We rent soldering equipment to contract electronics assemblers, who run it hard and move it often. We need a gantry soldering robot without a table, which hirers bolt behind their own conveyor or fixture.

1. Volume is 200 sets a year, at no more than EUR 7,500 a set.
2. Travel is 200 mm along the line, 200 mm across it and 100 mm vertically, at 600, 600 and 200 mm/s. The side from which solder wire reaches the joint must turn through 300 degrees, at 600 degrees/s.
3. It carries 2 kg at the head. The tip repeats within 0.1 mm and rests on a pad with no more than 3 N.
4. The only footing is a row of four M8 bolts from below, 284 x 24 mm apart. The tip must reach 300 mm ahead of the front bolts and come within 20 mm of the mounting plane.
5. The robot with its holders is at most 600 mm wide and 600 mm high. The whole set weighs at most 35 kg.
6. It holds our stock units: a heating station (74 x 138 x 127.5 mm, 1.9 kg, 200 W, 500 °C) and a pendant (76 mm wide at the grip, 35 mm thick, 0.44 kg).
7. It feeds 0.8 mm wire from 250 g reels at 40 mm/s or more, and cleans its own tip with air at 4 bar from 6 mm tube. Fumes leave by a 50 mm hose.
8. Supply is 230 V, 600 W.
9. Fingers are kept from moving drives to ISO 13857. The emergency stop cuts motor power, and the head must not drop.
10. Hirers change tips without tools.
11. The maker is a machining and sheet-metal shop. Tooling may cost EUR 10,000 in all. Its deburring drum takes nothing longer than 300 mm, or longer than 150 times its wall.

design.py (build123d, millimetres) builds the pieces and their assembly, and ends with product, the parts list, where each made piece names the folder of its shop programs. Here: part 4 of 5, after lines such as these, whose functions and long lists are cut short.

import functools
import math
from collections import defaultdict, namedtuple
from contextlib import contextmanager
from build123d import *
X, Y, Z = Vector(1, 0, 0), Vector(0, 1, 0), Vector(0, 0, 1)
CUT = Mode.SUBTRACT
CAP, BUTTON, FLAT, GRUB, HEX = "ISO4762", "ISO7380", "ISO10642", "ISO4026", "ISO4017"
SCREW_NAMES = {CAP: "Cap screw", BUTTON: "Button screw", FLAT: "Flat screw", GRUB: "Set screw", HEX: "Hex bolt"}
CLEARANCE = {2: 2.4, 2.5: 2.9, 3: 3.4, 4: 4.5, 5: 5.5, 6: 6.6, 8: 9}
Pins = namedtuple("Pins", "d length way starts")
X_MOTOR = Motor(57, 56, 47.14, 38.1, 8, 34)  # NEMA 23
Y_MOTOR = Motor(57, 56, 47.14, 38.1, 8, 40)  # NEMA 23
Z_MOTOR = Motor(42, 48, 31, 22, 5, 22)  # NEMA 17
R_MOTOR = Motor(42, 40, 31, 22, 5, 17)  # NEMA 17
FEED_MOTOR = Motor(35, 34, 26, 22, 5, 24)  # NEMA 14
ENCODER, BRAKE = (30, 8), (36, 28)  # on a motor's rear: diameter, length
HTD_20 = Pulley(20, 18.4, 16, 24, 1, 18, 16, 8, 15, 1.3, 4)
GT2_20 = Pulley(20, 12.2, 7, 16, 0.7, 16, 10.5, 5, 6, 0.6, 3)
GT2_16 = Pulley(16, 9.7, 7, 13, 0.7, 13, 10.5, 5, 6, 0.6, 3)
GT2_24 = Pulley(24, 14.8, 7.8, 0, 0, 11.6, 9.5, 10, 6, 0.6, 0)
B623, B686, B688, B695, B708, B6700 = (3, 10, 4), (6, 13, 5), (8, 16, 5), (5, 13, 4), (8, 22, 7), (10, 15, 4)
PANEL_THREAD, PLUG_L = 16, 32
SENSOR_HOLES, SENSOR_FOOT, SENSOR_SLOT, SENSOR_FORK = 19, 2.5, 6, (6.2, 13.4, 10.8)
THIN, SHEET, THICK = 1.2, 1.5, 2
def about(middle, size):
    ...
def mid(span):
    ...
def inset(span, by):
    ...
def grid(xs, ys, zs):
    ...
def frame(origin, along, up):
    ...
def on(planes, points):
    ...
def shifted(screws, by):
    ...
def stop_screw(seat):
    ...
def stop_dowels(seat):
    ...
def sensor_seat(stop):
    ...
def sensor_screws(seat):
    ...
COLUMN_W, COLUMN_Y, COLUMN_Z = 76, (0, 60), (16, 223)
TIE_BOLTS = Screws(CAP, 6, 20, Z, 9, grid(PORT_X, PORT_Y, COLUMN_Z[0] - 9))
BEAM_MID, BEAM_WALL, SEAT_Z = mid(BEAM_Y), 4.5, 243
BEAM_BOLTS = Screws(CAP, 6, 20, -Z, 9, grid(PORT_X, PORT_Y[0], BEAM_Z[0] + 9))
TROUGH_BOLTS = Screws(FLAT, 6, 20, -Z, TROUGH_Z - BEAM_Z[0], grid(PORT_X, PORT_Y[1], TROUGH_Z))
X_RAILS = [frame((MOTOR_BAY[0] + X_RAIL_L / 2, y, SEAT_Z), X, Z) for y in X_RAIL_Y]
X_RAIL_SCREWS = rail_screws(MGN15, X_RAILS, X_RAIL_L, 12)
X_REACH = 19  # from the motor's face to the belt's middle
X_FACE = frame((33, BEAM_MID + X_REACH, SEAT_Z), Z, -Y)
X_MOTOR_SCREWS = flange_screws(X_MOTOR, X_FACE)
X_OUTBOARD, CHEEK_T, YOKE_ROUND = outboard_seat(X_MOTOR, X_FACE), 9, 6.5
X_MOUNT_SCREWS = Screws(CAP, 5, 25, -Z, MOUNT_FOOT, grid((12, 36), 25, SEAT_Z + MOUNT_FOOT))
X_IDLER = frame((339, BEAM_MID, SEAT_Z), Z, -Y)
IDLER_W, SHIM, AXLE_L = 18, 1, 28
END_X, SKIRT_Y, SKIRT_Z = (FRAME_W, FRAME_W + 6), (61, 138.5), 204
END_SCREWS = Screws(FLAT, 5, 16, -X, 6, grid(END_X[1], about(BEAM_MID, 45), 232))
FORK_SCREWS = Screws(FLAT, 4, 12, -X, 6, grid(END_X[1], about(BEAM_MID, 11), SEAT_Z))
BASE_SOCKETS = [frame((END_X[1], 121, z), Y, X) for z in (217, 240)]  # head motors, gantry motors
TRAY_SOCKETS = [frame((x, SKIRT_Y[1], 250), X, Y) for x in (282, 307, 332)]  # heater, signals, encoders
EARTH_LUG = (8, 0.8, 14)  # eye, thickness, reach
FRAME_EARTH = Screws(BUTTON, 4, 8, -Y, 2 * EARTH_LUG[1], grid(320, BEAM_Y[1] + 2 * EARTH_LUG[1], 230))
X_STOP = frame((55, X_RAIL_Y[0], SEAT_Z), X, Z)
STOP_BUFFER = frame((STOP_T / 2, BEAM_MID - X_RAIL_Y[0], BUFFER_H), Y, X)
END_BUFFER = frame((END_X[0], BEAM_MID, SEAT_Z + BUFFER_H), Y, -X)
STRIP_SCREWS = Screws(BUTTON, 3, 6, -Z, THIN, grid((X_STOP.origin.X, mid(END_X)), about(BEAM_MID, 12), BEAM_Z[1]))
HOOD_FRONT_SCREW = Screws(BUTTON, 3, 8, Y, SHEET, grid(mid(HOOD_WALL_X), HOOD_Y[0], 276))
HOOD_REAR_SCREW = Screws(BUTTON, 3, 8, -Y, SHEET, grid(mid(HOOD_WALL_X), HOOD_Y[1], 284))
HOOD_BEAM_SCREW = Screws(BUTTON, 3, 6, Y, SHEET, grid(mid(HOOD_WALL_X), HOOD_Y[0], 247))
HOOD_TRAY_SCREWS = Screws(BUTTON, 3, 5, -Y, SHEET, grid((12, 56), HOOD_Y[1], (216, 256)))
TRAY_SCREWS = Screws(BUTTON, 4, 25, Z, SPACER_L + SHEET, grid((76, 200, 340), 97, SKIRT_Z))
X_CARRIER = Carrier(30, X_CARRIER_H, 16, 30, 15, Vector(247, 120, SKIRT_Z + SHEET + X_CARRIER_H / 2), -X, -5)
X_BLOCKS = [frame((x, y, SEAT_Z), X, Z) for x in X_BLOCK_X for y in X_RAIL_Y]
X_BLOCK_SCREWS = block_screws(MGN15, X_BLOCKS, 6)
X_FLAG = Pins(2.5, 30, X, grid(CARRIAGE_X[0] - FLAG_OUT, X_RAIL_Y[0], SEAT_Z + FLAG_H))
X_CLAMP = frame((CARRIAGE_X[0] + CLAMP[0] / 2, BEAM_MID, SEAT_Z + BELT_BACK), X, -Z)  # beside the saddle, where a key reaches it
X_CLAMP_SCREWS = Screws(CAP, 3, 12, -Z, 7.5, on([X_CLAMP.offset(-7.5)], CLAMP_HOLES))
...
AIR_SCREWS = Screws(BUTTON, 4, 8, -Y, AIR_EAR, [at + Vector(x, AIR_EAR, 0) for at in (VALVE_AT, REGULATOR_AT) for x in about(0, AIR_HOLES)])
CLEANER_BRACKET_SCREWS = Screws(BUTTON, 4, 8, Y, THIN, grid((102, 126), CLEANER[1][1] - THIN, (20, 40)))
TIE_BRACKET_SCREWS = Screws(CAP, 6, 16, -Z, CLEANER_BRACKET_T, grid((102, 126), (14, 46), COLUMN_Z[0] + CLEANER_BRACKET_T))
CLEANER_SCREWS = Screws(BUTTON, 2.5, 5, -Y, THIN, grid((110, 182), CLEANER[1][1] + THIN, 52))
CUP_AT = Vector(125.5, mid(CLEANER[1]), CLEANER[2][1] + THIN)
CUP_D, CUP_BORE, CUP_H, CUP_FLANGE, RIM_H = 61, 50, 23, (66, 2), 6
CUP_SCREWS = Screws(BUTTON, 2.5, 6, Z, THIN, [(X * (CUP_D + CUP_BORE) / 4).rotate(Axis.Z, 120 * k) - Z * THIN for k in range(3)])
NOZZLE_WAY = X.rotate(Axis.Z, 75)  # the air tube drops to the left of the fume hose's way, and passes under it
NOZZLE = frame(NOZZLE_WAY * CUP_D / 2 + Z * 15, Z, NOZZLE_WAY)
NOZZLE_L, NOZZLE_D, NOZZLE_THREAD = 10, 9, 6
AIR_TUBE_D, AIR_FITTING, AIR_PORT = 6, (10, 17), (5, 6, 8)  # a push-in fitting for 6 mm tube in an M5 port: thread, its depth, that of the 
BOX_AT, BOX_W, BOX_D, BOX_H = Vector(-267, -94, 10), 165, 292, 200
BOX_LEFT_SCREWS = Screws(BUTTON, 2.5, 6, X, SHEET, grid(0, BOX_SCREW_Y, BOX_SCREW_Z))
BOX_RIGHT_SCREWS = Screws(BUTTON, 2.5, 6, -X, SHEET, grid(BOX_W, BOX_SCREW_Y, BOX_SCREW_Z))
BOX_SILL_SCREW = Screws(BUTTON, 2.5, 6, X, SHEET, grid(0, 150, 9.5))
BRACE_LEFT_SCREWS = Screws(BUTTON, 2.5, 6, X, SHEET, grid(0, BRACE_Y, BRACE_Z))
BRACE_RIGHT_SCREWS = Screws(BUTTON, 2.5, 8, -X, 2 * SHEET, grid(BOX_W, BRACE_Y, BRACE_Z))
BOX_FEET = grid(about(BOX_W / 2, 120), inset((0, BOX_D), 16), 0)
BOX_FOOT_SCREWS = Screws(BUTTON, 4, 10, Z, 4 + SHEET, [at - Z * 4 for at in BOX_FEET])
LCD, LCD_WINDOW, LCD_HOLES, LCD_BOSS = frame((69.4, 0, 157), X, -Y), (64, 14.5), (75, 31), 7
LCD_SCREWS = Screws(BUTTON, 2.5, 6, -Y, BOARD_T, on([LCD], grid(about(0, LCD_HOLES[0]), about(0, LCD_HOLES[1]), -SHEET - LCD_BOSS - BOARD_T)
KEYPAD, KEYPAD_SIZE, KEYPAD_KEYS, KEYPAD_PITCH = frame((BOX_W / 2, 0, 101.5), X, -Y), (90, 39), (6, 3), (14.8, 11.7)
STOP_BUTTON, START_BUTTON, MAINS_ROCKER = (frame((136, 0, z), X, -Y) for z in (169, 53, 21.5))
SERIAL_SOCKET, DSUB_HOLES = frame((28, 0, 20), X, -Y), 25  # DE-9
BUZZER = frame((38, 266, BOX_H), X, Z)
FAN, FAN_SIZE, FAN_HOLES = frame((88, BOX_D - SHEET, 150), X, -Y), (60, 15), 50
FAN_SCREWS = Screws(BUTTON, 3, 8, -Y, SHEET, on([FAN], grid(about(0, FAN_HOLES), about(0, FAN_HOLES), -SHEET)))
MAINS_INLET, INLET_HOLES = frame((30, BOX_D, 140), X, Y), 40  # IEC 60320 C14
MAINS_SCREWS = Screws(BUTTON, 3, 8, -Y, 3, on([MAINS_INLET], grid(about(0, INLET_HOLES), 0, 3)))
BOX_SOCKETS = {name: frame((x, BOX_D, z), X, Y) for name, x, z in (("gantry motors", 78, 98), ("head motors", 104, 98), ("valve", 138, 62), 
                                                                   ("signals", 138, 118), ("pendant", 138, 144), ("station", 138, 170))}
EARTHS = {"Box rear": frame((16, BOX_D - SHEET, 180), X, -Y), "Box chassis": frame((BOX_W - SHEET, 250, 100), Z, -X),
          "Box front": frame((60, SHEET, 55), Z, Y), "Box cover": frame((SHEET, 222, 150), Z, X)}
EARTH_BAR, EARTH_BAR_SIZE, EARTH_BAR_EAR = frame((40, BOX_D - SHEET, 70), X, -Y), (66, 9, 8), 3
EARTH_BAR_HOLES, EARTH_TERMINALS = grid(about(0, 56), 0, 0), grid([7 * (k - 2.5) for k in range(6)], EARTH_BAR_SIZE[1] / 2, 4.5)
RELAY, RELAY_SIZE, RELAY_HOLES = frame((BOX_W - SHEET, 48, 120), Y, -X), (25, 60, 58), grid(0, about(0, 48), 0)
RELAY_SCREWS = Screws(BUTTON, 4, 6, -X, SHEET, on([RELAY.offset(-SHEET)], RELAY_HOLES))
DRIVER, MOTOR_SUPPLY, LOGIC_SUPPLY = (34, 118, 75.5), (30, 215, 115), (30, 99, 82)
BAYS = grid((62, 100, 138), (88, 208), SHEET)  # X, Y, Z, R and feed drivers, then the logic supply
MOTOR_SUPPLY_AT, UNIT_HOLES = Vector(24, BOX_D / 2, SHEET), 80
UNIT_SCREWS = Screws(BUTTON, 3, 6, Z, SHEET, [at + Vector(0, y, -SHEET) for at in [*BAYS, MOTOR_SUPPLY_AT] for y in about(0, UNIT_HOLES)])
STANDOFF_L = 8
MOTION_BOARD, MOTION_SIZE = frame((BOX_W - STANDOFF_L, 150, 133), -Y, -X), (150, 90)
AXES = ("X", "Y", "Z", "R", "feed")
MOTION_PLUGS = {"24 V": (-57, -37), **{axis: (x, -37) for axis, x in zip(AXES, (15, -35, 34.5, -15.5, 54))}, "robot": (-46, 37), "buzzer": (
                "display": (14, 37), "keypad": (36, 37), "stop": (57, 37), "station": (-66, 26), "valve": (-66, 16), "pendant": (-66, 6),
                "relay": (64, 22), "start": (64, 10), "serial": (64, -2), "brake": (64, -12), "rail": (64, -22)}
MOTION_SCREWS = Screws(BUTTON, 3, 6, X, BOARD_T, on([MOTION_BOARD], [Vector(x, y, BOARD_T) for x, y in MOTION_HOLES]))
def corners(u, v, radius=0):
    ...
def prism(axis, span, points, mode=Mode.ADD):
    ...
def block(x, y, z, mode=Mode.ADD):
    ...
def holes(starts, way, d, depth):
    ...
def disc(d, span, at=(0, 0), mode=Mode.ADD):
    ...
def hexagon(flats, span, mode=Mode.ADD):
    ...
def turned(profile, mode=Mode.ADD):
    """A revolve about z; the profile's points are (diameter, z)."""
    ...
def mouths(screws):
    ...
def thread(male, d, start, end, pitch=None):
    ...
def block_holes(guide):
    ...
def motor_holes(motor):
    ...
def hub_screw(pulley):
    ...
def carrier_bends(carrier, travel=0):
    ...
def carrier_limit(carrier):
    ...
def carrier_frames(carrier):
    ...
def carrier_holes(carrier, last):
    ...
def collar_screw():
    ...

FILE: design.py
def make_jack_screw():
    with BuildPart() as screw:
        hexagon(5, (0, 4.8))
        disc(3, (-5, 0))
        disc(2.3, (1, 4.8), mode=CUT)
    return screw.part


def make_fan():
    side, depth = about(0, FAN_SIZE[0]), FAN_SIZE[1]
    with BuildPart() as fan:
        prism(Z, (0, depth), corners(side, side, 4))
        turned(corners((26, 57), (0, depth)), CUT)
        with Locations((0, 0, depth / 2)), PolarLocations(21, 7):
            Box(17.4, 1.2, 12, rotation=(35, 0, 0))
        holes(grid(about(0, FAN_HOLES), about(0, FAN_HOLES), 0), Z, 3, 8)
    return fan.part


def make_mains_inlet():
    with BuildPart() as inlet:
        prism(Z, (0, 3), corners(about(0, INLET_HOLES + 8), about(0, 36), 3))
        prism(Z, (-45, 0), corners(about(0, 27.4), about(0, 31.4), 1))
        prism(Z, (-12, 3), corners(about(0, 24), (-13, 4), 2), CUT)
        with Locations((-7, -6, -6), (7, -6, -6), (0, -2, -6)):
            Box(2, 4, 12)
        holes(grid(about(0, INLET_HOLES), 0, 0), Z, CLEARANCE[3], 3)
    return inlet.part


def make_power_unit(size):
    """A cased driver or supply, standing on its edge, with its terminals along the top."""
    x, y, height = about(0, size[0]), about(0, size[1]), size[2]
    with BuildPart() as unit:
        block(x, y, (0, height))
        block((x[1] - 11, x[1]), inset(y, 10), (height - 10, height), CUT)
        holes(grid(0, about(0, UNIT_HOLES), 0), Z, 3, 6)
    return unit.part


# ================================================================ putting it together

PLACES, BODIES, JOINS, ORDER = defaultdict(list), defaultdict(list), [], []
STANDARD = {}
BENCHES, LINKS = [ORDER], [("frame", Location())]
HERE = Location()


@contextmanager
def link(body, at=None):
    """What is fitted inside belongs to this body, and is placed in its coordinates."""
    LINKS.append((body, LINKS[-1][1] if at is None else at))
    yield
    LINKS.pop()


def approach(way, travel):
    """Straight along way; or, where travel is a second move."""
    way = (LINKS[-1][1] * Pos(way)).position - LINKS[-1][1].position
    return {"path": [list(way), list(travel)]} if isinstance(travel, Vector) else {"from": list(way), "travel": travel}


@contextmanager
def aside(name, way, travel):
    """What is fitted inside is built aside, and then put in as a group."""
    BENCHES.append([])
    yield
    ORDER.append({"group": name, "steps": BENCHES.pop()})
    put(["@" + name], way, travel)


def copy(name, at=HERE, body=None):
    PLACES[name].append(LINKS[-1][1] * (at if isinstance(at, Location) else Location(at)))
    BODIES[body or LINKS[-1][0]].append(f"{name}-{len(PLACES[name])}")
    return f"{name}-{len(PLACES[name])}"


def put(copies, way, travel):
    BENCHES[-1].append({"put": copies, **approach(way, travel)})
    return copies


def join(copies, to, how):
    JOINS.extend([one, to, how] for one in copies)


def fit(name, way, travel, *places, body=None):
    return put([copy(name, at, body) for at in places or [HERE]], way, travel)


def lay(name, at, how="wound", body=None):
    BENCHES[-1].append({"put": [copy(name, at, body)], "in_place": how})


def drive(*patterns):
    """Screws on moving links and in hubs are set with medium thread locker."""
    for screws in patterns:
        size = f"M{screws.d}x{screws.length}"
        name = f"{SCREW_NAMES[screws.kind]} {size}"
        STANDARD[name] = {"bought": f"{screws.kind} {size}", "finish": "blackened steel" if screws.kind == BUTTON else "stainless steel"}
        fit(name, -screws.way, screws.length + 25, *[Plane(origin=seat, z_dir=-screws.way) for seat in screws.seats])


def press(pins, *into):
    name = f"Dowel {pins.d}x{pins.length}"
    STANDARD[name] = {"bought": f"ISO2338 {pins.d}x{pins.length}"}
    dowels = fit(name, -pins.way, pins.length + 5, *[Plane(origin=start, z_dir=pins.way) for start in pins.starts])
    for host in into:
        join(dowels, host, "press")


def clinch(screws, into, t=SHEET, which=slice(None)):
    name = f"Clinch nut M{screws.d}"
    STANDARD[name] = {"bought": f"CLINCH M{screws.d}"}
    join(fit(name, screws.way, 8, *[Plane(origin=mouth + screws.way * t, z_dir=screws.way) for mouth in mouths(screws)[which]]), into, "press")


def bearing(name, at, way, travel, inner_body, outer_body, inner_at=None):
    return put([copy(f"{name} inner", at if inner_at is None else inner_at, inner_body), copy(f"{name} outer", at, outer_body)], way, travel)


def hub(name, pulley, at, body):
    with link(body, LINKS[-1][1] * at.location):
        fit(name, -Z if pulley is GT2_16 else Z, 40)
        drive(hub_screw(pulley))


def motor(axis, face):
    put([copy(f"{axis} motor", face), copy(f"{axis} rotor", face, f"{axis} rotor")], -face.z_dir, 40)


def idler(axis, at, way, holder):
    """A flanged idler on two bearings, with a spacer between their inner rings."""
    own, wheel, edge = LINKS[-1][0], f"{axis} idler", IDLER_W / 2
    with aside(wheel, way, 40):
        body, = fit("Idler", at.z_dir, 30, at, body=wheel)
        first = bearing("Idler bearing", at.offset(-edge), -at.z_dir, 20, own, wheel)
        fit("Idler spacer", at.z_dir, 30, at)
        second = bearing("Idler bearing", at.offset(edge - B695[2]), at.z_dir, 20, own, wheel)
    forked = axis == "X"
    fit("Idler shim", way, 40, *[at.offset(z) for z in (-edge - SHIM, edge)[:1 + forked]])
    press(Pins(B695[0], AXLE_L, -at.z_dir, [at.offset(AXLE_L / 2 if forked else edge).origin]), holder, first[0], second[0])
    join([first[1], second[1]], body, "press")


def belt_drive(axis, face, reach, mount, seat, screws):
    """The motor goes in with its pulley, and the shaft's end slides into the outboard bearing with retaining compound."""
    yoke, = fit(mount, Z, 20)
    inner, outer = bearing("Outboard bearing", seat, -face.z_dir, 50, f"{axis} rotor", LINKS[-1][0])
    join([outer], yoke, "press")
    with aside(f"{axis} motor", -face.z_dir, 50):
        motor(axis, face)
        hub("Belt pulley", HTD_20, face.offset(reach), f"{axis} rotor")
    join([inner], f"{axis} rotor-1", "glue")
    drive(screws)


def end_stop(seat):
    stop, = fit("Stop block", seat.z_dir, 30, seat)
    press(stop_dowels(seat), stop)
    drive(stop_screw(seat))
    fit("Buffer", seat.x_dir, 20, seat.location * STOP_BUFFER.location)
    fit("Home sensor", seat.z_dir, 30, sensor_seat(seat))
    drive(sensor_screws(sensor_seat(seat)))


def carrier(axis, sizes, moving):
    for k, at in enumerate(carrier_frames(sizes)):
        name, body = ("tail", None) if k == 0 else ("head", moving) if k == sizes.links - 1 else ("link", f"{axis} link {k}")
        lay(f"{axis} carrier {name}", at, "opened", body)  # the links snap onto each other


def panel_unit(name, at, t, *parts):
    put([copy(name, at), *[copy(part, at.offset(height)) for part, height in parts]], at.z_dir, 40)
    fit("Panel nut", -at.z_dir, 25, at.offset(-t - 3))


def earth_lug(at):
    for k, name in enumerate(("Lock washer", "Earth lug")):
        fit(name, at.z_dir, 10, at.offset(k * EARTH_LUG[1]))


def earth_stud(panel):
    at = EARTHS[panel]
    join(fit("Earth stud", at.z_dir, 10, at), f"{panel}-1", "weld")
    earth_lug(at)
    fit("Earth nut", at.z_dir, 10, at.offset(2 * EARTH_LUG[1]))


def build_bridge():
    fit("Tie", Z, 20)
    fit("Left column", Z, 20)
    fit("Right column", Z, 20)
    drive(TIE_BOLTS)
    fit("Bridge beam", Z, 20)
    drive(BEAM_BOLTS, TROUGH_BOLTS)
    fit("X rail", Z, 30, *X_RAILS)  # each is pushed against its shoulder as its screws are tightened
    drive(X_RAIL_SCREWS)
    for pair in (X_BLOCKS[:2], X_BLOCKS[2:]):
        fit("X block", X, 200, *pair, body="X carriage")
    with aside("X drive", Z, 70):
        belt_drive("X", X_FACE, X_REACH, "X motor mount", X_OUTBOARD, X_MOTOR_SCREWS)
    drive(X_MOUNT_SCREWS)
    with aside("bridge end", X, 50):
        fit("Idler fork", Z, 20)
        idler("X", X_IDLER, -X, "Idler fork-1")
        fit("End plate", X, 20)
        drive(FORK_SCREWS)
        fit("Buffer", -X, 40, END_BUFFER)
        for at in BASE_SOCKETS:
            panel_unit("Socket", at, END_X[1] - END_X[0], ("Plug", 2))
    drive(END_SCREWS)
    fit("X belt clamp", Z, 30, X_CLAMP, body="X carriage")
    lay("X belt", frame(X_FACE.offset(X_REACH).origin, X, Y), "threaded")
    end_stop(X_STOP)
    with link("X carriage"):
        fit("X carriage", Z, 30)
        press(X_FLAG, "X carriage-1")
        drive(X_BLOCK_SCREWS, X_CLAMP_SCREWS)
    fit("Bridge strip", Z, 20)
    drive(STRIP_SCREWS)
    earth_lug(frame(mouths(FRAME_EARTH)[0], X, Y))
    drive(FRAME_EARTH)
    fit("Spacer", -Z, 20, *[seat + Z * SHEET for seat in TRAY_SCREWS.seats])
    with aside("tray", -Z, 80):
        fit("Cable tray", Z, 20)
        clinch(HOOD_TRAY_SCREWS, "Cable tray-1")
        for at in TRAY_SOCKETS:
            panel_unit("Socket", at, SHEET, ("Plug", 2))
    drive(TRAY_SCREWS)
    carrier("X", X_CARRIER, "X carriage")
    drive(X_TAIL_SCREWS)
    with aside("hood", Z, 100):
        fit("Motor hood", Z, 20)
        fit("Hood wall", X, 20)
        drive(HOOD_FRONT_SCREW, HOOD_REAR_SCREW)
    drive(HOOD_BEAM_SCREW, HOOD_TRAY_SCREWS)

def build_arm():
    fit("Saddle", Z, 20)
    press(SADDLE_DOWELS, "Saddle-1")
    drive(SADDLE_SCREWS)
    fit("Riser", Z, 20)
    press(RISER_DOWELS, "Riser-1")
    drive(RISER_SCREWS, X_HEAD_SCREWS)
    fit("Arm beam", -X, 30)
    press(ARM_DOWELS, "Riser-1")
    drive(ARM_BOLTS)
    fit("Y rail", -X, 30, *Y_RAILS)
    drive(Y_RAIL_SCREWS)
    end_stop(Y_STOP)
    with link("head"):
        for pair in (Y_BLOCKS[:2], Y_BLOCKS[2:]):
            fit("Y block", -Y, 300, *pair)
        with aside("slider", -X, 30):
            fit("Y slider", Z, 20)
            press(Y_FLAG, "Y slider-1")
        drive(Y_BLOCK_SCREWS)
    fit("Arm cap", -Y, 40)
    fit("Arm cap", Y, 40, Pos(0, sum(ARM_Y), 2 * ARM_MID) * Rot(180, 0, 0))
    drive(CAP_SCREWS)
    fit("Buffer", Y, 20, CAP_BUFFER)
    with aside("Y drive", Z, 60):
        belt_drive("Y", Y_FACE, Y_REACH, "Y motor plate", Y_OUTBOARD, Y_MOTOR_SCREWS)
    drive(Y_MOUNT_SCREWS)
    press(TENSION_PINS, "Arm beam-1")
    with aside("tensioner", Z * -(TENSIONER_T + 2), X * -70):
        fit("Tensioner", Z, 20)
        idler("Y", Y_IDLER, -X, "Tensioner-1")
    fit("Tension washer", -Z, 20, *TENSION_BOLT.seats)
    drive(TENSION_BOLT)
    lay("Y belt", frame(Y_IDLER.origin, Y, Z), "threaded")
    with link("head"):
        fit("Y belt clamp", -X, 8, Y_CLAMP)
        drive(Y_CLAMP_SCREWS)
        fit("Upper finger", Z, 20)
        fit("Lower finger", -Z, 20)
        drive(FINGER_SCREWS, LOWER_FINGER_SCREWS)
        fit("Y plate", -X, 20)
        drive(PLATE_SCREWS)
    fit("Arm cover", -Y, ARM_Y[1] - ARM_Y[0] + 5)
    drive(ARM_COVER_SCREWS)


def build_spindle_unit():
    """No ring is pressed: the outer ones are set with retaining compound, and the spindle slides in by hand."""
    axis, (low, top), width = Vector(0, IRON_Y, 0), BEARING_STACK, B6700[2]

    def pair(upper, drawn_down=0):
        for z in (upper - width, upper - 2 * width):
            join(bearing("Spindle bearing", axis + Z * z, -Z, 40, "spindle", "float", axis + Z * (z - drawn_down))[1:], "Spindle housing-1", "glue")

    fit("Spindle housing", Z, 20)
    pair(top, BEARING_PRELOAD)
    fit("Bearing spacer", -Z, 30, axis + Z * (low + 2 * width))
    fit("Inner spacer", -Z, 30, axis + Z * (low + 2 * width), body="spindle")
    pair(low + 2 * width)
    join(fit("R sensor", Z, 40, Vector(0, R_SENSOR_Y, NOSE_Z[0])), "Spindle housing-1", "glue")
    with aside("R drive", Z, 30):
        motor("R", R_FACE)
        hub("R pulley", GT2_16, frame(R_FACE.offset(R_REACH).origin, X, Z), "R rotor")
    lay("R belt", frame(R_FACE.offset(R_REACH).origin, -Y, Z))  # slack, into its open groove
    with link("spindle", LINKS[-1][1] * Pos(axis)):
        with aside("spindle", -Z, 50):
            fit("Spindle", Z, 20)
            fit("R vane", Z, 50, Z * SPINDLE_SHOULDER)
            join(fit("Spindle pulley", Z, 50, Z * (SPINDLE_SHOULDER + VANE_T + GT2_24.width / 2)), "Spindle-1", "press")
            join(fit("Lead bush", Z, 10, Z * SPINDLE_Z[1]), "Spindle-1", "press")
            put([copy("Slip ring"), copy("Slip ring core", Z * (SLIP_RING_Z[1] - SLIP_RING_STUB[1]), "float")], -Z, 60)
            drive(SLIP_RING_SCREW)
        fit("Spindle nut", Z, 20, Z * (top - BEARING_PRELOAD))
    drive(R_MOTOR_SCREWS)
    fit("Lead clip", Z, 20)
    drive(LEAD_CLIP_SCREW)
    fit("Float bracket", -Z, 20)
    drive(NOSE_SCREWS)


def build_z_slide():
    fit("Z slide", Z, 20)
    fit("Float rail", -Y, 20, *FLOAT_RAILS)
    drive(FLOAT_RAIL_SCREWS)
    with link("float"):
        fit("Float block", -Z, 50, *FLOAT_BLOCKS)
        with aside("spindle unit", -Y, 40):
            build_spindle_unit()
        drive(FLOAT_BLOCK_SCREWS)
    with aside("tool block", -Z, 80):
        fit("Tool block", Z, 20)
        join(fit("Float sensor", X, 20, FLOAT_SENSOR), "Tool block-1", "glue")
        fit("Float spring", Z, 30, Vector(THUMB_X, THUMB_Y, NOSE_Z[0] - FLOAT_SPRING["fitted_length"]))
    drive(BLOCK_SCREWS, FLOAT_STOP)
    with link("float"):
        fit("Jam nut", Z, 20, Vector(THUMB_X, THUMB_Y, NOSE_Z[1]))
        fit("Force screw", Z, 30, Vector(THUMB_X, THUMB_Y, NOSE_Z[0] + 25))


def build_feeder():
    fit("Feeder base", Z, 20)
    motor("Feed", FEED_FACE)
    drive(FEED_MOTOR_SCREWS)
    with link("Feed rotor", LINKS[-1][1] * FEED_FACE.offset(ROLLER_Z[0] - HEAD_Z[1]).location):
        fit("Feed roller", Z, 30)
        drive(ROLLER_SCREW)
    with link("pinch arm"):
        fit("Pinch arm", Z, 30)
        bearing("Pinch bearing", PINCH_AT, Z, 20, "pinch arm", "pinch roller")
        drive(PINCH_SCREW)
    fit("Wire sensor", Z, 30, WIRE_SENSORS[0])
    with aside("inlet sensor", Z, 30):
        sensor, = fit("Wire sensor", Z, 30, WIRE_SENSORS[1])
        join(fit("Nip guide", -X, 10, frame((WIRE_SENSORS[1].X - 1, WIRE_Y, WIRE_Z), Y, -X)), sensor, "glue")
    drive(WIRE_SENSOR_SCREWS)
    fit("Feeder housing", Z, 40)
    drive(HOUSING_SCREWS)
    fit("Feeder cover", -X, 20)
    drive(FEEDER_COVER_SCREWS)
    fit("Pivot screw", Z, 40, PINCH_PIVOT)
    fit("Pinch spring", -Y, 30, frame(PRESSURE_AT, X, Y))
    fit("Lock lever", -Y, 20, frame(PRESSURE_HOLE, X.rotate(Axis.Y, -LOCK_LEVER[3]), -Y))
    drive(PRESSURE_BOLT)
    fit("Wire inlet", X, 20, INLET)
    join(fit("Wire bend", X, 20, WIRE_BEND), "Wire inlet-1", "glue")


def loop_socket(at):
    fit("Loop socket", -Z, 20, at)
    drive(shifted(LOOP_SOCKET_SCREWS, at))


def build_head():
    screw = Vector(SCREW_X, SCREW_Y, 0)
    fit("Head back", Z, 20)
    fit("Z rail", -Y, 20, *Z_RAILS)
    drive(Z_RAIL_SCREWS)
    with link("Z slide"):
        for at in Z_BLOCKS:
            fit("Z block", -Z, 260, at)
        with aside("Z slide", -Y, 40):
            build_z_slide()
        drive(Z_BLOCK_SCREWS)
    with aside("ball screw", X, 80):
        put([copy("Ball screw", frame(screw, -X, Z), "Z screw"), copy("Ball nut", NUT_AT, "Z slide")], Z, 20)
        with link("Z slide"):
            fit("Nut bracket", -Z, 150)
            drive(NUT_SCREWS)
            press(Z_FLAG, "Nut bracket-1")
            loop_socket(LOOP_SOCKETS[1])
        rings = [bearing("Foot bearing", screw + Z * (FOOT_Z[1] - B686[2]), -Z, 20, "Z screw", "head")]
        fit("Screw foot", -Z, 20)
        with aside("thrust block", Z, 50):
            fit("Thrust block", Z, 20)
            loop_socket(LOOP_SOCKETS[0])
        for at in Z_BUMPERS:
            fit("Bumper", at.z_dir, 10, at)
        rings += [bearing("Thrust bearing", screw + Z * (THRUST_SEAT + k * B708[2]), Z, 50, "Z screw", "head") for k in range(2)]
        join([inner for inner, _ in rings], "Ball screw-1", "press")
        fit("Screw nut", Z, 30, screw + Z * (THRUST_SEAT + 2 * B708[2]), body="Z screw")
        fit("Thrust cap", Z, 30)
        drive(THRUST_CAP_SCREWS)
        hub("Z pulley", GT2_20, Z_SCREW_PULLEY, "Z screw")
    press(FOOT_DOWEL, "Head back-1")
    press(THRUST_DOWELS, "Head back-1")
    drive(FOOT_SCREWS, THRUST_SCREWS)
    with link("Z slide"):
        press(BRACKET_DOWELS, "Nut bracket-1")
        drive(BRACKET_SCREWS)
    fit("Terminal block", Y, 20, TERMINAL_SEAT)
    drive(TERMINAL_SCREWS)
    fit("Home sensor", Z, 30, Z_SENSOR)
    drive(Z_SENSOR_SCREWS)
    fit("Head side", X, 20)
    drive(BACK_SCREWS)
    with aside("Z drive", -X, 80):
        motor("Z", Z_FACE)
        hub("Z pulley", GT2_20, Z_FACE.offset(Z_REACH), "Z rotor")
        fit("Z motor plate", Z, 40)
        drive(Z_MOTOR_SCREWS)
    drive(Z_MOUNT_SCREWS)
    lay("Z belt", frame(Z_SCREW_PULLEY.origin, Z_BELT, Z))
    fit("Head floor", -X, 80)
    drive(FLOOR_SCREWS)
    with aside("head rear", Y, 20):
        fit("Head rear", Z, 20)
        fit("Reel lug", Y, 20)
        drive(LUG_SCREWS)
    drive(REAR_SCREWS)
    with aside("head top", Z, 50):
        fit("Head top", Z, 20)
        fit("Panel holder", -Z, 20)
        drive(HOLDER_SCREWS)
        fit("Panel board", -Y, 20, PANEL_BOARD)
        join(fit("Feed key", -Y, 20, *[frame((KEY_X, PANEL_BOARD.origin.Y - BOARD_T, z), X, -Y) for z in KEY_Z]), "Panel board-1", "solder")
        drive(PANEL_SCREWS)
    drive(TOP_SCREWS, CORNER_SCREW)
    fit("Head cover", Y * -6, Z * 320)
    drive(COVER_SCREWS, COVER_REAR_SCREWS)
    join(fit("Lamp window", -Y, 10), "Head cover-1", "glue")
    join(fit("Rocker", -Y, 30, HEAD_ROCKER), "Head cover-1", "snap")
    with aside("feeder", Z, 50):
        build_feeder()
    drive(FEEDER_SCREWS)


def build_tool():
    fit("Arc collar", -Z, 45)
    drive(ARC_PINCH)
    fit("Link collar", -Z, 30)
    drive(LINK_PINCH)
    join(["Arc collar-1", "Link collar-1"], "Spindle-1", "clamp")
    with aside("iron", -Z, 35):
        fit("Iron body", Z, 20)
        put([copy("Heater"), copy("Heat break", Z * HEAT_BREAK[0]), copy("Heater stem")], -Z, 60)
        for name in ("Iron tip", "Iron sleeve", "Iron nut"):
            fit(name, -Z, 50)
    drive(IRON_SCREW)
    fit("Arc", -Y, 30)
    drive(ARC_SCREWS)
    with aside("needle", X, 60), link("spindle", LINKS[-1][1] * FEED_LINE.location):
        fit("Feed tube", Z, 20)
        fit("Needle holder", -Z, 20)
        drive(NEEDLE_SCREW)
        fit("Needle", -Z, 20)
        clamps = fit("Tube clamp", Z, 50, frame(Z * KNUCKLE_ALONG, X, Z))
        stop = Z * (KNUCKLE_ALONG + TUBE_CLAMP[1] / 2)
        fit("Aim collar", Z, 50, stop)
        drive(shifted(AIM_SCREW, stop))
        join(clamps + fit("Tube clamp", Z, 50, frame(Z * ARC_CLAMP_ALONG, -X, Z)), "Feed tube-1", "clamp")
    fit("Needle link", -Y, 20)
    drive(LINK_SCREW, KNUCKLE_SCREW, ARC_CLAMP_SCREW)
    fit("Thumb nut", -Y, 20, frame(KNUCKLE + Y * LINK_Y[0], X, -Y))
    fit("Thumb nut", Y, 20, frame(ARC_PIVOT + Y * ARC_Y[1], X, Y))


def build_hose_and_reel():
    fit("Hose hanger", -Z, 30)
    with aside("hose", -Z, 30):
        fit("Hose plate", Z, 20)
        with link("head", Pos(HOSE_AT)):
            fit("Hose collar", Z, 40)
            drive(COLLAR_SCREWS)
    drive(HANGER_BOLTS, HANGER_SCREWS)
    fit("Earth cleat", -Y, 20)
    drive(CLEAT_SCREW)
    with link("head", Pos(HOSE_AT)):
        fit("Hose", -Z, 25, Z * -COLLAR_L)
        drive(CUFF_SCREW)
    with link("head", Pos(HEAD_AT)):
        fit("Reel rod", X, 20, REEL_AXIS)
        fit("Reel screw", Z, 20, REEL_AXIS.origin + Vector(4, 0, REEL_ROD_D / 2 + 5))
        for name, along in (("Reel collar", REEL_ALONG[0] - REEL_COLLAR[1]), ("Reel", REEL_ALONG[0]), ("Drag washer", REEL_ALONG[1]), ("Reel collar", REEL_ALONG[1] + DRAG_WASHER[2])):
            with link("reel" if name == "Reel" else "head", Pos(HEAD_AT) * REEL_AXIS.offset(along).location):
                fit(name, Z, 50)
                if name == "Reel collar":
                    drive(collar_screw())


def build_station_and_pendant():
    fit("Shelf stay", Y, 20)
    clinch(SHELF_STAY_SCREWS, "Shelf stay-1", THICK)
    drive(STAY_SCREWS)
    fit("Station shelf", -X, 20)
    drive(SHELF_SCREWS, SHELF_STAY_SCREWS)
    front = STATION[1][0]
    put([copy("Station"), copy("Station display", frame((STATION_MID, front + STATION_STEP, mid(STATION_DISPLAY[1])), X, -Y)), copy("Station switch", STATION_ROCKER),
         *[copy("Station key", frame((STATION_MID + k * STATION_KEY_PITCH, front + STATION_STEP, STATION_KEY_Z), X, -Y)) for k in (-1, 0, 1)]], Z, 120)
    join(["Station-1"], "Station shelf-1", "rests")
    with aside("station clamp", -X, 60):
        fit("Station clamp", Z, 20)
        fit("Clamp pad", Y, 20)
        drive(PAD_SCREWS)
    drive(HOLD_DOWN_SCREWS)
    fit("Pendant band", X, 20)
    fit("Pendant plate", X, 20)
    drive(PENDANT_SCREWS)
    keys, screen = (frame((PENDANT_X[1], mid(COLUMN_Y), z), Y, X) for z in (72, 183))
    put([copy("Pendant back"), copy("Pendant front"), copy("Pendant keypad", keys), copy("Pendant screen", screen)], Z, 110)
    join(["Pendant back-1"], "Pendant band-1", "rests")
    fit("Air valve", Y, 20, VALVE_AT)
    fit("Air regulator", Y, 20, REGULATOR_AT)
    drive(AIR_SCREWS)


def build_cleaner():
    fit("Cleaner bracket", Z, 20)
    fit("Cleaner box", -Y, 20)
    drive(CLEANER_BRACKET_SCREWS)
    clinch(CLEANER_SCREWS, "Cleaner box-1", THIN)
    with aside("cleaner lid", Z, 20):
        fit("Cleaner lid", Z, 20)
        with link("frame", Pos(CUP_AT)):
            fit("Cleaner cup", Z, 20)
            drive(CUP_SCREWS)
            fit("Air nozzle", NOZZLE_WAY, 20, NOZZLE)
            fit("Air fitting", NOZZLE_WAY, 20, NOZZLE.offset(NOZZLE_L))
            join(fit("Cup rim", Z, 10, Z * CUP_H), "Cleaner cup-1", "press")
    drive(CLEANER_SCREWS)
    fit("Dross drawer", X, 120, body="drawer")


def build_control_box():
    fit("Box chassis", Z, 20)
    clinch(BOX_SILL_SCREW, "Box chassis-1")
    earth_stud("Box chassis")
    fit("Stop relay", -X, 20, RELAY)
    drive(RELAY_SCREWS)
    join(fit("Standoff", X, 20, *[frame(mouth + X * STANDOFF_L, Y, -X) for mouth in mouths(MOTION_SCREWS)]), "Box chassis-1", "press")
    fit("Motion board", -X, 20, MOTION_BOARD)
    drive(MOTION_SCREWS)
    for name, at in list(zip(("Closed-loop driver", "Closed-loop driver", "Driver", "Driver", "Driver", "Logic supply"), BAYS))[::-1]:
        fit(name, -Y if at.Y < BOX_D / 2 else Y, 160, at)
    fit("Motor supply", Z, 30, MOTOR_SUPPLY_AT)
    drive(UNIT_SCREWS)
    for k, (name, way) in enumerate((("Box front", -Y), ("Box rear", Y))):
        with aside(name, way, 60):
            panel, = fit(name, Z, 20)
            earth_stud(name)
            clinch(BOX_LEFT_SCREWS, panel, which=slice(2 * k, 2 * k + 2))
            clinch(BOX_RIGHT_SCREWS, panel, which=slice(2 * k, 2 * k + 2))
            clinch(BOX_FOOT_SCREWS, panel, which=slice(k, None, 2))
            (build_box_front, build_box_rear)[k](panel)
    drive(BOX_RIGHT_SCREWS)
    fit("Foot", -Z, 20, *BOX_FEET)
    drive(BOX_FOOT_SCREWS)
    with aside("box cover", Z, 60):
        fit("Box cover", Z, 30)
        earth_stud("Box cover")
        with aside("brace", -Z, 30):
            fit("Box brace", Z, 20)
            clinch(BRACE_LEFT_SCREWS, "Box brace-1")
            clinch(BRACE_RIGHT_SCREWS, "Box brace-1")
        drive(BRACE_LEFT_SCREWS)
        panel_unit("Buzzer", BUZZER, SHEET)
    drive(BOX_LEFT_SCREWS, BOX_SILL_SCREW, BRACE_RIGHT_SCREWS)


def build_box_front(panel):
    join(fit("Weld boss", Y, 20, *[frame(mouth, X, -Y) for mouth in mouths(LCD_SCREWS)]), panel, "weld")
    fit("Display", Y, 30, LCD)
    drive(LCD_SCREWS)
    join(fit("Keypad", -Y, 10, KEYPAD), panel, "glue")
    panel_unit("Stop switch", STOP_BUTTON, SHEET, ("Stop mushroom", 1))
    panel_unit("Start switch", START_BUTTON, SHEET, ("Start cap", 5))
    join(fit("Rocker", -Y, 30, MAINS_ROCKER), panel, "snap")
    fit("Serial socket", Y, 30, SERIAL_SOCKET)
    fit("Jack screw", -Y, 20, *[frame(at, X, -Y) for at in on([SERIAL_SOCKET], grid(about(0, DSUB_HOLES), 0, 0))])


def build_box_rear(panel):
    clinch(MAINS_SCREWS, panel)
    studs = [frame(at, X, -Y) for at in on([EARTH_BAR], EARTH_BAR_HOLES)]
    join(fit("Earth stud", -Y, 10, *studs), panel, "weld")
    fit("Earth bar", -Y, 20, EARTH_BAR)
    fit("Lock washer", -Y, 10, *[at.offset(EARTH_BAR_EAR) for at in studs])
    fit("Earth nut", -Y, 10, *[at.offset(EARTH_BAR_EAR + EARTH_LUG[1]) for at in studs])
    fit("Fan", -Y, 30, FAN)
    fit("Mains inlet", Y, 60, MAINS_INLET)
    drive(FAN_SCREWS, MAINS_SCREWS)
    for at in BOX_SOCKETS.values():
        panel_unit("Socket", at, SHEET, ("Plug", 2))


Z_BELT = Z_FACE.offset(Z_REACH).origin - Z_SCREW_PULLEY.origin
IRON_AT = HEAD_AT + Y * IRON_Y

def build():
    build_bridge()
    with link("X carriage"):
        build_arm()
    with link("head"):
        with aside("head", -X, 40):
            with link("head", Pos(HEAD_AT)):
                build_head()
        press(HEAD_DOWELS, "Y plate-1")
        drive(HEAD_BOLTS)
        fit("Carrier shelf", X, 20)
        drive(CARRIER_SHELF_SCREWS)
        fit("Grommet", X, 20)
    with link("X carriage"):
        carrier("Y", Y_CARRIER, "head")
        drive(Y_TAIL_SCREWS)
        with aside("junction box", X, 20):
            fit("Junction box", X, 20)
            fit("Edge trim", X, 10)
        fit("Junction block", X, 30)
        drive(JUNCTION_BLOCK_SCREWS)
        fit("Spacer", X, 30, *[frame(seat - X * THIN, Y, -X) for seat in JUNCTION_SCREWS.seats])
        fit("Junction lid", X, 20)
        drive(JUNCTION_SCREWS)
    with link("head"):
        drive(Y_HEAD_SCREWS)
        build_hose_and_reel()
    with link("spindle", Pos(IRON_AT)):
        build_tool()
    build_station_and_pendant()
    with aside("cleaner", -Y, 100):
        build_cleaner()
    drive(TIE_BRACKET_SCREWS)
    with aside("control box", -X, 50), link("frame", Pos(BOX_AT)):
        build_control_box()


def placed(name, piece):
    return [place * piece for place in PLACES[name]]


# ================================================================ cables and tubes

CORES = about(0, 2.5)  # the two leads of a pair
CHAIN_CABLE, CHAIN_PITCH = 4, 4.3
FLAT_CABLE = 2  # 13 wide, so that it keeps to its plane


def route(body, d, points, at=Vector(), bend=3.3):
    """Points and directions along a line whose corners are rounded; bend is their radius in diameters."""
    points = [at + Vector(point) for point in points]
    legs = [b - a for a, b in zip(points, points[1:])]
    through = [(points[0], legs[0])]
    for corner, before, after in zip(points[1:], legs, legs[1:]):
        setback = min(bend * d * math.tan(math.radians(before.get_angle(after)) / 2), before.length - 0.5, after.length - 0.5)
        through += [(corner - before.normalized() * setback, before), (corner + after.normalized() * setback, after)]
    return [[body, list(point), list(way.normalized())] for point, way in [*through, (points[-1], legs[-1])]]


def cable(d, *routes, finish="black rubber"):
    return {"d": d, "finish": finish, "through": [point for points in routes for point in points]}


def carried(axis, sizes, side, layer=0):
    return [[f"{axis} link {k}", list(at.offset(layer).origin + at.x_dir * sizes.pitch / 2 + side), list(at.x_dir)] for k, at in enumerate(carrier_frames(sizes)) if 0 < k < sizes.links - 1]


def box_wiring():
    def wire(d, *points, finish="black rubber"):
        return cable(d, route("frame", d, points, BOX_AT), finish=finish)

    def board(plug, out, along=0):
        x, y = MOTION_PLUGS[plug]
        return on([MOTION_BOARD], [(x + along, y, BOARD_T + (13.8 if plug.endswith("V") else 0)), (x + along, y, out)])

    def terminal(at, size, along, top):
        foot = at + Vector(size[0] / 2 - 5, along, size[2] - 10)
        return [Vector(foot.X, foot.Y, top), foot]

    def behind(plane, depth, out, side=0):
        return on([plane], [(side, 0, -depth - out), (side, 0, -depth)])

    power, logic = functools.partial(terminal, MOTOR_SUPPLY_AT, MOTOR_SUPPLY), functools.partial(terminal, BAYS[-1], LOGIC_SUPPLY)
    live, neutral, earth, plus = ({"finish": f"{colour} plastic"} for colour in ("brown", "blue", "green", "red"))
    rear_lug, chassis_lug, front_lug, cover_lug = (on([stud], grid((EARTH_LUG[2], 2 * EARTH_LUG[2]), 0, 3.2)) for stud in EARTHS.values())
    contact_in, contact_out = (on([RELAY], grid(0, along, (RELAY_SIZE[2], RELAY_SIZE[2] + 20))) for along in (20, -20))
    bar = [[at, Vector(at.X, at.Y, top)] for at, top in zip(on([EARTH_BAR], EARTH_TERMINALS), (112, 112, 100, 84, 84, 84))]
    sockets = {name: functools.partial(behind, at, 12) for name, at in BOX_SOCKETS.items()}
    wires = [
        wire(2, *behind(MAINS_INLET, 45, 10, 9)[::-1], (42, 215, 125), (42, 215, 8), (42, 24, 8), (116, 24, 8), (116, 24, 21.5), (129, 15, 21.5), **live),
        wire(2, (140, 15, 26), (151, 15, 38), (151, 15, 84), (85, 20, 84), *contact_in[::-1], **live),
        wire(2, *contact_in, (82, 70, 128), *logic(24, 128), **live),
        wire(2, *contact_out, *power(-90, 140), **live),
        wire(2, *behind(MAINS_INLET, 45, 12, -6)[::-1], *power(70, 140), **neutral),
        wire(2, *power(66, 124)[::-1], *logic(30, 124), **neutral),
        wire(2, *behind(MAINS_INLET, 45, 16, 2)[::-1], (44, 231, 180), *rear_lug[::-1], **earth),
        wire(2, *bar[0], (8, 262, 119), (8, 200, 125), (8, 200, 178), *cover_lug[::-1], **earth),
        wire(2, *bar[1], (50, 264, 112), (50, 245, 121), *power(85, 121), **earth),
        wire(2, *bar[2], (50, 260, 100), (50, 240, 84), (50, 24, 84), *front_lug[::-1], **earth),
        wire(2, *bar[3], (50, 262, 92), *sockets["gantry motors"](16, -5), **earth),
        wire(2, *bar[4], (58, 256, 82), (124, 262, 82), (126, 244, 100), *logic(36, 100), **earth),
        wire(2, *bar[5], (64, 272, 81), (152, 272, 77), (156, 266, 128), *chassis_lug[::-1], **earth),
        wire(3, *board("24 V", 30), (127, 180, 86), *logic(-28, 86), **plus),
        wire(3, *power(40, 134)[::-1], *terminal(BAYS[0], DRIVER, -20, 134), **plus),
        wire(3, *power(30, 122)[::-1], *terminal(BAYS[3], DRIVER, -40, 122)),
        wire(2, *board("rail", 30), *power(20, 155), **plus),
        *[wire(2, *board("relay", 22 + side, side), *on([RELAY], grid((25, RELAY_SIZE[0] / 2), 20, 29 + side))) for side in CORES],  # coil, mirror contact
        wire(3, *board("display", 40), (85, 90, 165), (85, 40, 165), *behind(LCD, SHEET + LCD_BOSS + BOARD_T, 14)),
        wire(2, *board("keypad", 30), (90, 100, 110), *behind(KEYPAD, 0, 22)),
        *[wire(2, *board("stop", 21 - side, side), *behind(STOP_BUTTON, 28, 20, side)) for side in CORES],  # a pair for each contact
        *[wire(1.5, *board("start", 45 + side, side), (112 - side, 70, 156), (112 - side, 26, 156), (112 - side, 18, 53 - side), (129, 18, 53 - side)) for side in CORES],
        wire(2, *board("serial", 60), (28, 20, 125), *behind(SERIAL_SOCKET, SHEET + 4, 14)),
        *[wire(1.5, *board("buzzer", 30, side), *behind(BUZZER, 18, 11, -2 * side)) for side in CORES],
        *[wire(1.5, *board("fan", 45, side), *on([FAN], grid(0, side, (40, FAN_SIZE[1])))) for side in CORES],
        wire(4, *board("robot", 30), *sockets["signals"](25)),
        wire(2, *board("brake", 40), *sockets["head motors"](20, 5)),
        wire(2, *board("valve", 19), (146, 264, 110), *sockets["valve"](14)),
        *[wire(2, *board(name, 19), *sockets[name](12)) for name in ("station", "pendant")],
    ]
    for k, (axis, at) in enumerate(zip(AXES, BAYS)):
        gantry = axis in AXES[:2]
        wires.append(wire(3, *board(axis, 22), (min(at.X + 30, 125), at.Y + 8, 104 + 3 * k), *terminal(at, DRIVER, 20, 104 + 3 * k)))
        wires.append(wire(3, *terminal(at, DRIVER, 36, 96 + k)[::-1], *sockets["gantry motors" if gantry else "head motors"](12, 3 * k if gantry else 3 * k - 10)))
        if gantry:
            wires.append(wire(3, *terminal(at, DRIVER, 6, 90)[::-1], *sockets["encoders"](14, 3 - 6 * k)))
    for a, b in ((3, 1), (1, 0), (0, 2), (2, 4)):
        wires.append(wire(3, *terminal(BAYS[a], DRIVER, -34, 82)[::-1], *terminal(BAYS[b], DRIVER, -42, 82), **plus))
    return wires


def bench_wiring():
    def along_the_bench(d, lane, start, *end, finish="black rubber"):
        back, front, z = 264 + 10 * lane, COLUMN_Y[1] + 6 + 8 * lane, d / 2
        points = [start, (start.X, back, start.Z), (start.X, back, z), (160 + 17 * lane, back, z), (25 + 14 * lane, front, z), (end[0][0], front, z), *end]
        return cable(d, route("frame", d, points), finish=finish)

    def to_the_tray(x, plug, out):
        return (x, plug.Y + out, plug.Z), plug + Y * out, plug

    gantry_motors, head_motors, valve, encoders, signals, pendant, station = (BOX_AT + socket.offset(PLUG_L).origin for socket in BOX_SOCKETS.values())
    to_head, to_gantry, heater, to_sensors, to_encoders = (socket.offset(PLUG_L).origin for socket in BASE_SOCKETS + TRAY_SOCKETS)
    rear, port, nozzle = Vector(STATION_MID, STATION[1][1], 0), Y * 11, CUP_AT + NOZZLE.offset(NOZZLE_L + AIR_FITTING[1]).origin
    heel = Vector(392, mid(COLUMN_Y), PENDANT_Z[0])  # the pendant's lead leaves its lower end, rises with it through the band and comes out between the lips
    return [
        along_the_bench(8, 0, head_motors, (430, to_head.Y, to_head.Z), to_head),
        along_the_bench(7, 1, gantry_motors, (443, to_gantry.Y, to_gantry.Z), to_gantry),
        along_the_bench(7, 5, signals, *to_the_tray(430, to_sensors, 34)),
        along_the_bench(6, 4, encoders, *to_the_tray(418, to_encoders, 24)),
        along_the_bench(CHAIN_CABLE, 6, rear + Z * 80, *to_the_tray(440, heater, 42)),
        along_the_bench(3, 2, valve, (368, 94, VALVE_AT.Z), VALVE_AT + Vector(10, 34, 0)),
        along_the_bench(4, 3, pendant, (heel.X, heel.Y, 2), heel),
        cable(4, route("frame", 4, [station, station + Y * 20, (rear.X, station.Y + 20, 130), rear + Z * 130])),
        cable(AIR_TUBE_D, route("frame", AIR_TUBE_D, [REGULATOR_AT + port - Z * 22, VALVE_AT + port + Z * 24]), finish=TUBING),
        cable(AIR_TUBE_D, route("frame", AIR_TUBE_D, [VALVE_AT + port - Z * 24, VALVE_AT + port - Z * 46, (262, 71, 20), (147, -42, 20), nozzle + NOZZLE_WAY * 20, nozzle]), finish=TUBING),
    ]


def gantry_wiring():
    (head_motors, gantry_motors), (heater, signals, encoders) = BASE_SOCKETS, TRAY_SOCKETS
    lug, x_tail, y_tail = mouths(FRAME_EARTH)[0] + Vector(EARTH_LUG[2], 3.2, 0), X_CARRIER.tail, Y_CARRIER.tail
    d, pitch, (block_low, block_top) = CHAIN_CABLE, CHAIN_PITCH, JUNCTION_BLOCK[2]

    def out_of(socket, side):
        return on([socket], grid(side, 0, (-12, -26)))

    def to_the_junction(k, start, pin):
        """Through the X carrier, in two layers of four."""
        side, layer = pitch * (k % 4 - 1.5), pitch * (k // 4 - 0.5)
        y, low, top, rise = x_tail.Y + side, x_tail.Z + layer, x_tail.Z + 2 * X_CARRIER.radius - layer, CABLE_RISE_X + layer
        return cable(d, route("frame", d, [*out_of(start, pin), (x_tail.X + 18, y, low), (x_tail.X - 8, y, low)]), carried("X", X_CARRIER, Y * side, layer),
                     route("X carriage", d, [(x_tail.X - 3, y, top), (rise, y, top), (rise, y, block_low)]))

    def from_the_junction(k, turn):
        """Up from the junction block and forward to its turn through the window, in four layers of two."""
        x, y, level = CABLE_RISE_X - pitch * (1 - k % 2), JUNCTION_BLOCK[1][1] - 3 - 6 * (k // 2), mid(JUNCTION_WINDOW[1]) + pitch * (1.5 - k // 2)
        return [Vector(x, y, block_top), Vector(x, y, level), Vector(x, turn, level)]

    def to_the_head(k):
        """Through the Y carrier side by side, and through the grommet in two layers of three."""
        lane, side, layer = 5 * (k - 2.5), pitch * (k % 3 - 1), pitch * (k // 3 - 0.5)
        x, low, window, top = y_tail.X + lane, ARM_Z[1] + d / 2 + 0.2, mid(CABLE_WINDOW[0]) + side, mid(CABLE_WINDOW[1]) + layer
        start, end = from_the_junction(k + 2, 74 - 6 * k), HEAD_AT + Vector(12 - layer, BACK_Y[1] + TERMINAL[2] / 2 + side, TERMINAL_TOP)
        on_arm = [(x, start[-1].Y, start[-1].Z), (x, 0, low), (x, -70, low), (x, y_tail.Y + 24, y_tail.Z), (x, y_tail.Y - 10, y_tail.Z)]
        return cable(d, route("X carriage", d, start + on_arm), carried("Y", Y_CARRIER, X * lane),
                     route("head", d, [(x, -26, top), (x, window, top), (end.X, window, top), (end.X, window, 422), end + Z * 9, end]))

    cleat, y_motor, y_encoder, y_home = Vector(CLEAT[0][1], mid(CLEAT[1]), mid(CLEAT[2])), from_the_junction(0, 104), from_the_junction(1, 98), Vector(257, 107, block_top)
    x_sensor, y_sensor = (sensor_seat(stop).from_local_coords((-SENSOR_FORK[0] / 2, side, 7)) for stop, side in ((X_STOP, 5), (Y_STOP, -5)))
    x_pickup, y_pickup = (face.offset(-X_MOTOR.length - ENCODER[1] / 2).origin + way * ENCODER[0] / 2 for face, way in ((X_FACE, -Z), (Y_FACE, X)))
    slot = mid(ARM_SLOT)
    return [
        # Y motor; Z motor with brake, R motor, feed motor; Y encoder with Y sensor, head sensors, panel; heater
        *[to_the_junction(k, *start) for k, start in enumerate(((gantry_motors, 0), (head_motors, -4), (head_motors, 0), (head_motors, 4), (encoders, -2), (signals, 2), (signals, -2), (heater, 0)))],
        *[to_the_head(k) for k in range(6)],
        cable(d, route("X carriage", d, [*y_motor, (Y_BELT_X + Y_MOTOR.size / 2, y_motor[-1].Y, y_motor[-1].Z)])),
        cable(3, route("X carriage", 3, [*y_encoder, (232, y_encoder[-1].Y, y_encoder[-1].Z), (232, y_pickup.Y, y_pickup.Z), y_pickup])),
        cable(2, route("X carriage", 2, [y_home, (y_home.X, y_home.Y, 366), (y_home.X, 88, 366), (240, 78, 366), (slot, 70, 368), (slot, 70, 346), (204, 62, 346), (204, 62, y_sensor.Z), y_sensor + Y * 20, y_sensor])),
        cable(d, route("frame", d, [*out_of(gantry_motors, -4), (335, 110, 213), (305, 80, 212), (66, 80, 212), (33, 110, 209), (33, 122, SEAT_Z - X_MOTOR.size / 2)])),
        cable(3, route("frame", 3, [*out_of(encoders, 3), (328, 110, 211), (300, 87, 209), (68, 87, 209), (56, x_pickup.Y, 210), (x_pickup.X, x_pickup.Y, 210), x_pickup])),
        cable(2, route("frame", 2, [*out_of(signals, 5), (312, 110, 216), (290, 72, 212), (46, 64, 211), (46, 64, 262), (45, x_sensor.Y, 262), x_sensor])),
        cable(2, route("frame", 2, [*on([gantry_motors], grid(-6, 0, (-12, -17))), lug + X * 7, lug]), finish="green plastic"),
        cable(1, route("head", 1, [cleat, cleat + X * 5, (cleat.X + 5, cleat.Y, HOSE_AT.Z + 1), HOSE_AT + Vector(-COLLAR_FLANGE[0] / 2, 0, 1)])),  # drains the antistatic hose
    ]


def head_wiring():
    def head(d, *points, body="head"):
        return route(body, d, points, HEAD_AT)

    def forward(u, v, z):
        return [(u, v, TERMINAL_TOP), (u, v, z)]

    def rolling(down, up):
        """A flat cable from the fixed socket, through a loop that rolls with Z, to the socket on the slide."""
        v, low = fixed.Y, moving.Z - LOOP_SOCKET[2] + Z_RANGE[0] / 2 - 8
        return cable(FLAT_CABLE, head(FLAT_CABLE, (down, v, fixed.Z - LOOP_SOCKET[2]), (down, v, low)), [["Z slide", list(HEAD_AT + Vector(mid((down, up)), v, low - (up - down) / 2)), list(X)]],
                     head(FLAT_CABLE, (up, v, low), (up, v, under), body="Z slide"), finish="grey plastic")

    (fixed, moving), d, clip, lift = LOOP_SOCKETS, CHAIN_CABLE, LEAD_CLIP, FLOAT_SENSOR.offset(FLOAT_SENSOR_L).origin
    under, rocker = moving.Z - LOOP_SOCKET[2], HEAD_ROCKER.origin
    corner = WIRE_BEND.origin + X * (BEND_LEGS[0] + BEND_R * math.tan(math.radians(BEND_ANGLE / 2)))

    face, first, second = BACK_Y[1] + TERMINAL[2], *(at.X for at in WIRE_SENSORS)
    reel = REEL_AXIS.offset(mid(REEL_ALONG)).origin
    bow = [("head", (first - 3, WIRE_Y, WIRE_Z), -X), ("head", (-54, 46, 500), (0, -10, -3)), ("head", (-55, -24, 468), (-2, -7, -7)), ("Z slide", (-80, -62, 350), -Z),
           ("Z slide", (-66, -78, 255), (5, -2, -8)), ("float", (10, -88, 226), (10, 1, -1)), ("spindle", (79, -55, 204), (4, 4, -8))]
    return [
        cable(3, head(3, (-4, face, 378), (-4, face + 9.5, 378), (-4, face + 8, 412), (-4, Z_FACE.origin.Y - Z_MOTOR.size / 2, 412))),
        cable(2, head(2, (2, face, 366), (2, face + 8, 366), (9, 90, 378), (9, 98, 378))),
        cable(3, head(3, *forward(-10, 70, HEAD_Z[1] - FEED_MOTOR.length))),
        cable(3, head(3, *forward(-24.5, 74, 443.5), (-24.5, PANEL_BOARD.origin.Y, 443.5))),
        *[cable(1.5, head(1.5, *forward(side - 25.5, 66, 432), (side - 25.5, 31, 432), (rocker.X + 2 * side, 26, rocker.Z), (rocker.X + 2 * side, 17.1, rocker.Z))) for side in CORES],
        cable(2, head(2, *forward(-25.5, 70, 438), (-25.5, 14, 438), (1, 14, 438), (SCREW_X - SENSOR_FORK[1] / 2, 10, 434))),
        cable(1.5, head(1.5, *forward(-28.5, 74, 443.5), (-28.5, 50, 443.5), (-28.5, 50, 455), (-34, 50, 468), (-34, 50, 508), (-35, 75, 508), (-35, 75, 496), (first - 3, 75, 493))),
        cable(1.5, head(1.5, (first, 77.8, 495), (first, 84, 495), (second, 84, 495), (second, 77.8, 495))),
        # heater, R motor and the two tool sensors: to the fixed socket, round the loop, and from the slide's socket down to the tool
        *[cable(size, head(size, (-31, 70 + side, TERMINAL_TOP), (-33, 70 + side, 440.3 + side), (-33, fixed.Y - side, 440.3 + side), (-33, fixed.Y - side, fixed.Z)))
          for size, side in ((3, -CHAIN_PITCH), (d, 0), (d, CHAIN_PITCH))],
        rolling(-33, 5), rolling(-30.5, 2.5),
        cable(d, head(d, (11, moving.Y, under), (11, moving.Y, 300), body="Z slide"), head(d, (11, 14, 282), (11, 14, NOSE_Z[1] + R_MOTOR.length), body="float")),
        cable(2, head(2, (16, 6, under), (16, 6, 330), (28.5, lift.Y, 290), (28.5, 19, lift.Z), (22.5, lift.Y, lift.Z), lift, body="Z slide")),
        cable(2, head(2, (16, 9, under), (16, 9, 330), (24, 8, 290), (24, 8, 219), (13.5, -1, 219), (13.5, -12, 219), (13.5, -14, 230), body="Z slide"),
              head(2, (13.5, -14, 234), (13.5, -14, 244), (0, R_SENSOR_Y, 244), (0, R_SENSOR_Y, NOSE_Z[1]), body="float"), finish=TUBING),
        cable(d, head(d, (20, moving.Y, under), (20, moving.Y, 340), (25, 16, 290), (25, 18, 219), (18, -3, 219), (clip.X, clip.Y, 219), clip - Z, body="Z slide"),
              head(d, clip + Z * LEAD_CLIP_T, (clip.X, clip.Y, 275), (0, IRON_Y, 275), (0, IRON_Y, SLIP_RING_Z[1] + SLIP_RING_STUB[1]), body="float"), finish="white silicone"),
        # the wire's guide tube: held by the second sensor's collet and by a flare under the feed tube, with a free bow for Z and R
        cable(2, [[body, list(HEAD_AT + Vector(at)), list(Vector(way).normalized())] for body, at, way in bow],
              route("spindle", 2, [FEED_LINE.offset(along).origin for along in (FEED_TUBE[1] + 3, FEED_TUBE[0])], IRON_AT), finish="PTFE"),
        cable(WIRE_D, route("head", WIRE_D, [reel + Z * (REEL_D / 2 - 3), corner + X.rotate(Axis.Z, BEND_ANGLE) * 40, corner, (first - 3, WIRE_Y, WIRE_Z)], HEAD_AT, bend=20), finish="tin"),
    ]


def wiring():
    return box_wiring() + bench_wiring() + gantry_wiring() + head_wiring()


# ================================================================ motion


def joint(name, kind, on_body, moves, at, axis, **more):
    return {"name": name, "type": kind, "on": on_body, "moves": moves, "at": list(at), "axis": list(axis), **more}


def wheel(name, on_body, plane, offset=Vector()):
    return joint(name, "hinge", on_body, name, plane.origin + offset, plane.z_dir)


def carrier_joints(axis, sizes, fixed):
    bodies, frames, bends = [fixed] + [f"{axis} link {k}" for k in range(1, sizes.links - 1)], carrier_frames(sizes), carrier_bends(sizes)
    return [joint(b, "hinge", a, b, at.origin, sizes.way.cross(Z), range=[round(-bend - 1.5 * (a != fixed), 1), round(carrier_limit(sizes) - bend, 1)], limp=True)
            for a, b, at, bend in zip(bodies, bodies[1:], frames[1:], bends)]


def carrier_loop(axis, sizes, moving):
    return {"between": [f"{axis} link {sizes.links - 2}", moving], "at": list(carrier_frames(sizes)[-1].origin), "axis": list(sizes.way.cross(Z))}


def traverse(axis, sizes, start, end, step=10):
    """A move of X or Y in short steps, with the carrier rolling along."""
    rest, count = carrier_bends(sizes), round(abs(end - start) / step)
    places = [start + (end - start) * k / count for k in range(1, count + 1)]
    return [{"move": {axis: place, **{f"{axis} link {k + 1}": round(bend - rest[k], 4) for k, bend in enumerate(carrier_bends(sizes, -place)[:-2]) if k}}, "seconds": 0.05, "steady": True}
            for place in places]


def cycle():
    """Clean the tip, solder one point, drag along a row, and return."""
    along_x, along_y = functools.partial(traverse, "X", X_CARRIER), functools.partial(traverse, "Y", Y_CARRIER)
    return [{"move": {"Z": -36}, "seconds": 0.35}, {"move": {"Z": 0}, "seconds": 0.3},
            *along_y(0, -170), *along_x(0, -100),
            {"move": {"Z": -100}, "seconds": 0.5}, {"move": {"R": -180, "feed": 270}, "seconds": 0.5}, {"move": {"R": -90, "feed": 450}, "seconds": 0.3},
            *along_x(-100, 80),
            {"move": {"Z": 0, "R": 0, "feed": 420}, "seconds": 0.5},
            *along_x(80, 0), *along_y(-170, 0)]


# ================================================================ list of pieces

ALUMINIUM, PROFILE, STEEL, STAINLESS = "aluminium 6061-T6", "aluminium 6063-T6", "steel DC01", "stainless steel 303"
SILVER, DARK, BLACK, WHITE, SLATE, TUBING = "aluminium", "#48494b paint", "#262628 paint", "#e4e4e2 paint", "#575666 paint", "#d8d8d8 plastic"


def made(material, finish, *names, **more):
    return {name: {"folder": name.lower().replace(" ", "_"), "material": material, "finish": finish, **more} for name in names}


def bought(what, material, finish, grams, threads=()):
    return {"bought": what, "material": material, "finish": finish, "grams": grams, **({"threads": list(threads)} if threads else {})}


def tapped_at(points, way, d, depth):
    return [thread(False, d, point, point + way * depth) for point in points]


def guide_unit(axis, guide, name, length, rail_grams, block_grams):
    what = f"linear guide {name}, rail {length} mm"
    return {f"{axis} rail": bought(what, "steel", "steel", rail_grams), f"{axis} block": bought(what, "steel", "steel", block_grams, tapped_at(block_holes(guide), -Z, 3, guide.thread))}


def motor_unit(axis, sizes, what, grams):
    threads = tapped_at(motor_holes(sizes), -Z, 3, 4.5) if sizes.size < X_MOTOR.size else ()
    return {f"{axis} motor": bought(what, "steel", "black paint", round(0.8 * grams), threads), f"{axis} rotor": bought(what, "steel", "steel", round(0.2 * grams))}


def pulley_unit(pulley, what, grams):
    z = hub_screw(pulley).seats[0].Z
    return bought(what, "aluminium", SILVER, grams, [thread(False, pulley.screw, (pulley.hub_d / 2, 0, z), (pulley.bore / 2, 0, z))])


def bearing_unit(name, what, **more):
    return {f"{name} {side}": {"bought": what, **more} for side in ("inner", "outer")}


def carrier_unit(axis, sizes, grams):
    what, finish = f"cable carrier chain {sizes.width} x {sizes.height}, R{sizes.radius}, with snap-on lids", "#505153 plastic"
    inserts = [tapped_at(carrier_holes(sizes, last), -Z, 3, sizes.height) for last in (False, True)]
    return {f"{axis} carrier tail": bought(what, "PA6", finish, grams, inserts[0] if sizes is X_CARRIER else ()), f"{axis} carrier link": bought(what, "PA6", finish, grams),
            f"{axis} carrier head": bought(what, "PA6", finish, grams, inserts[1])}
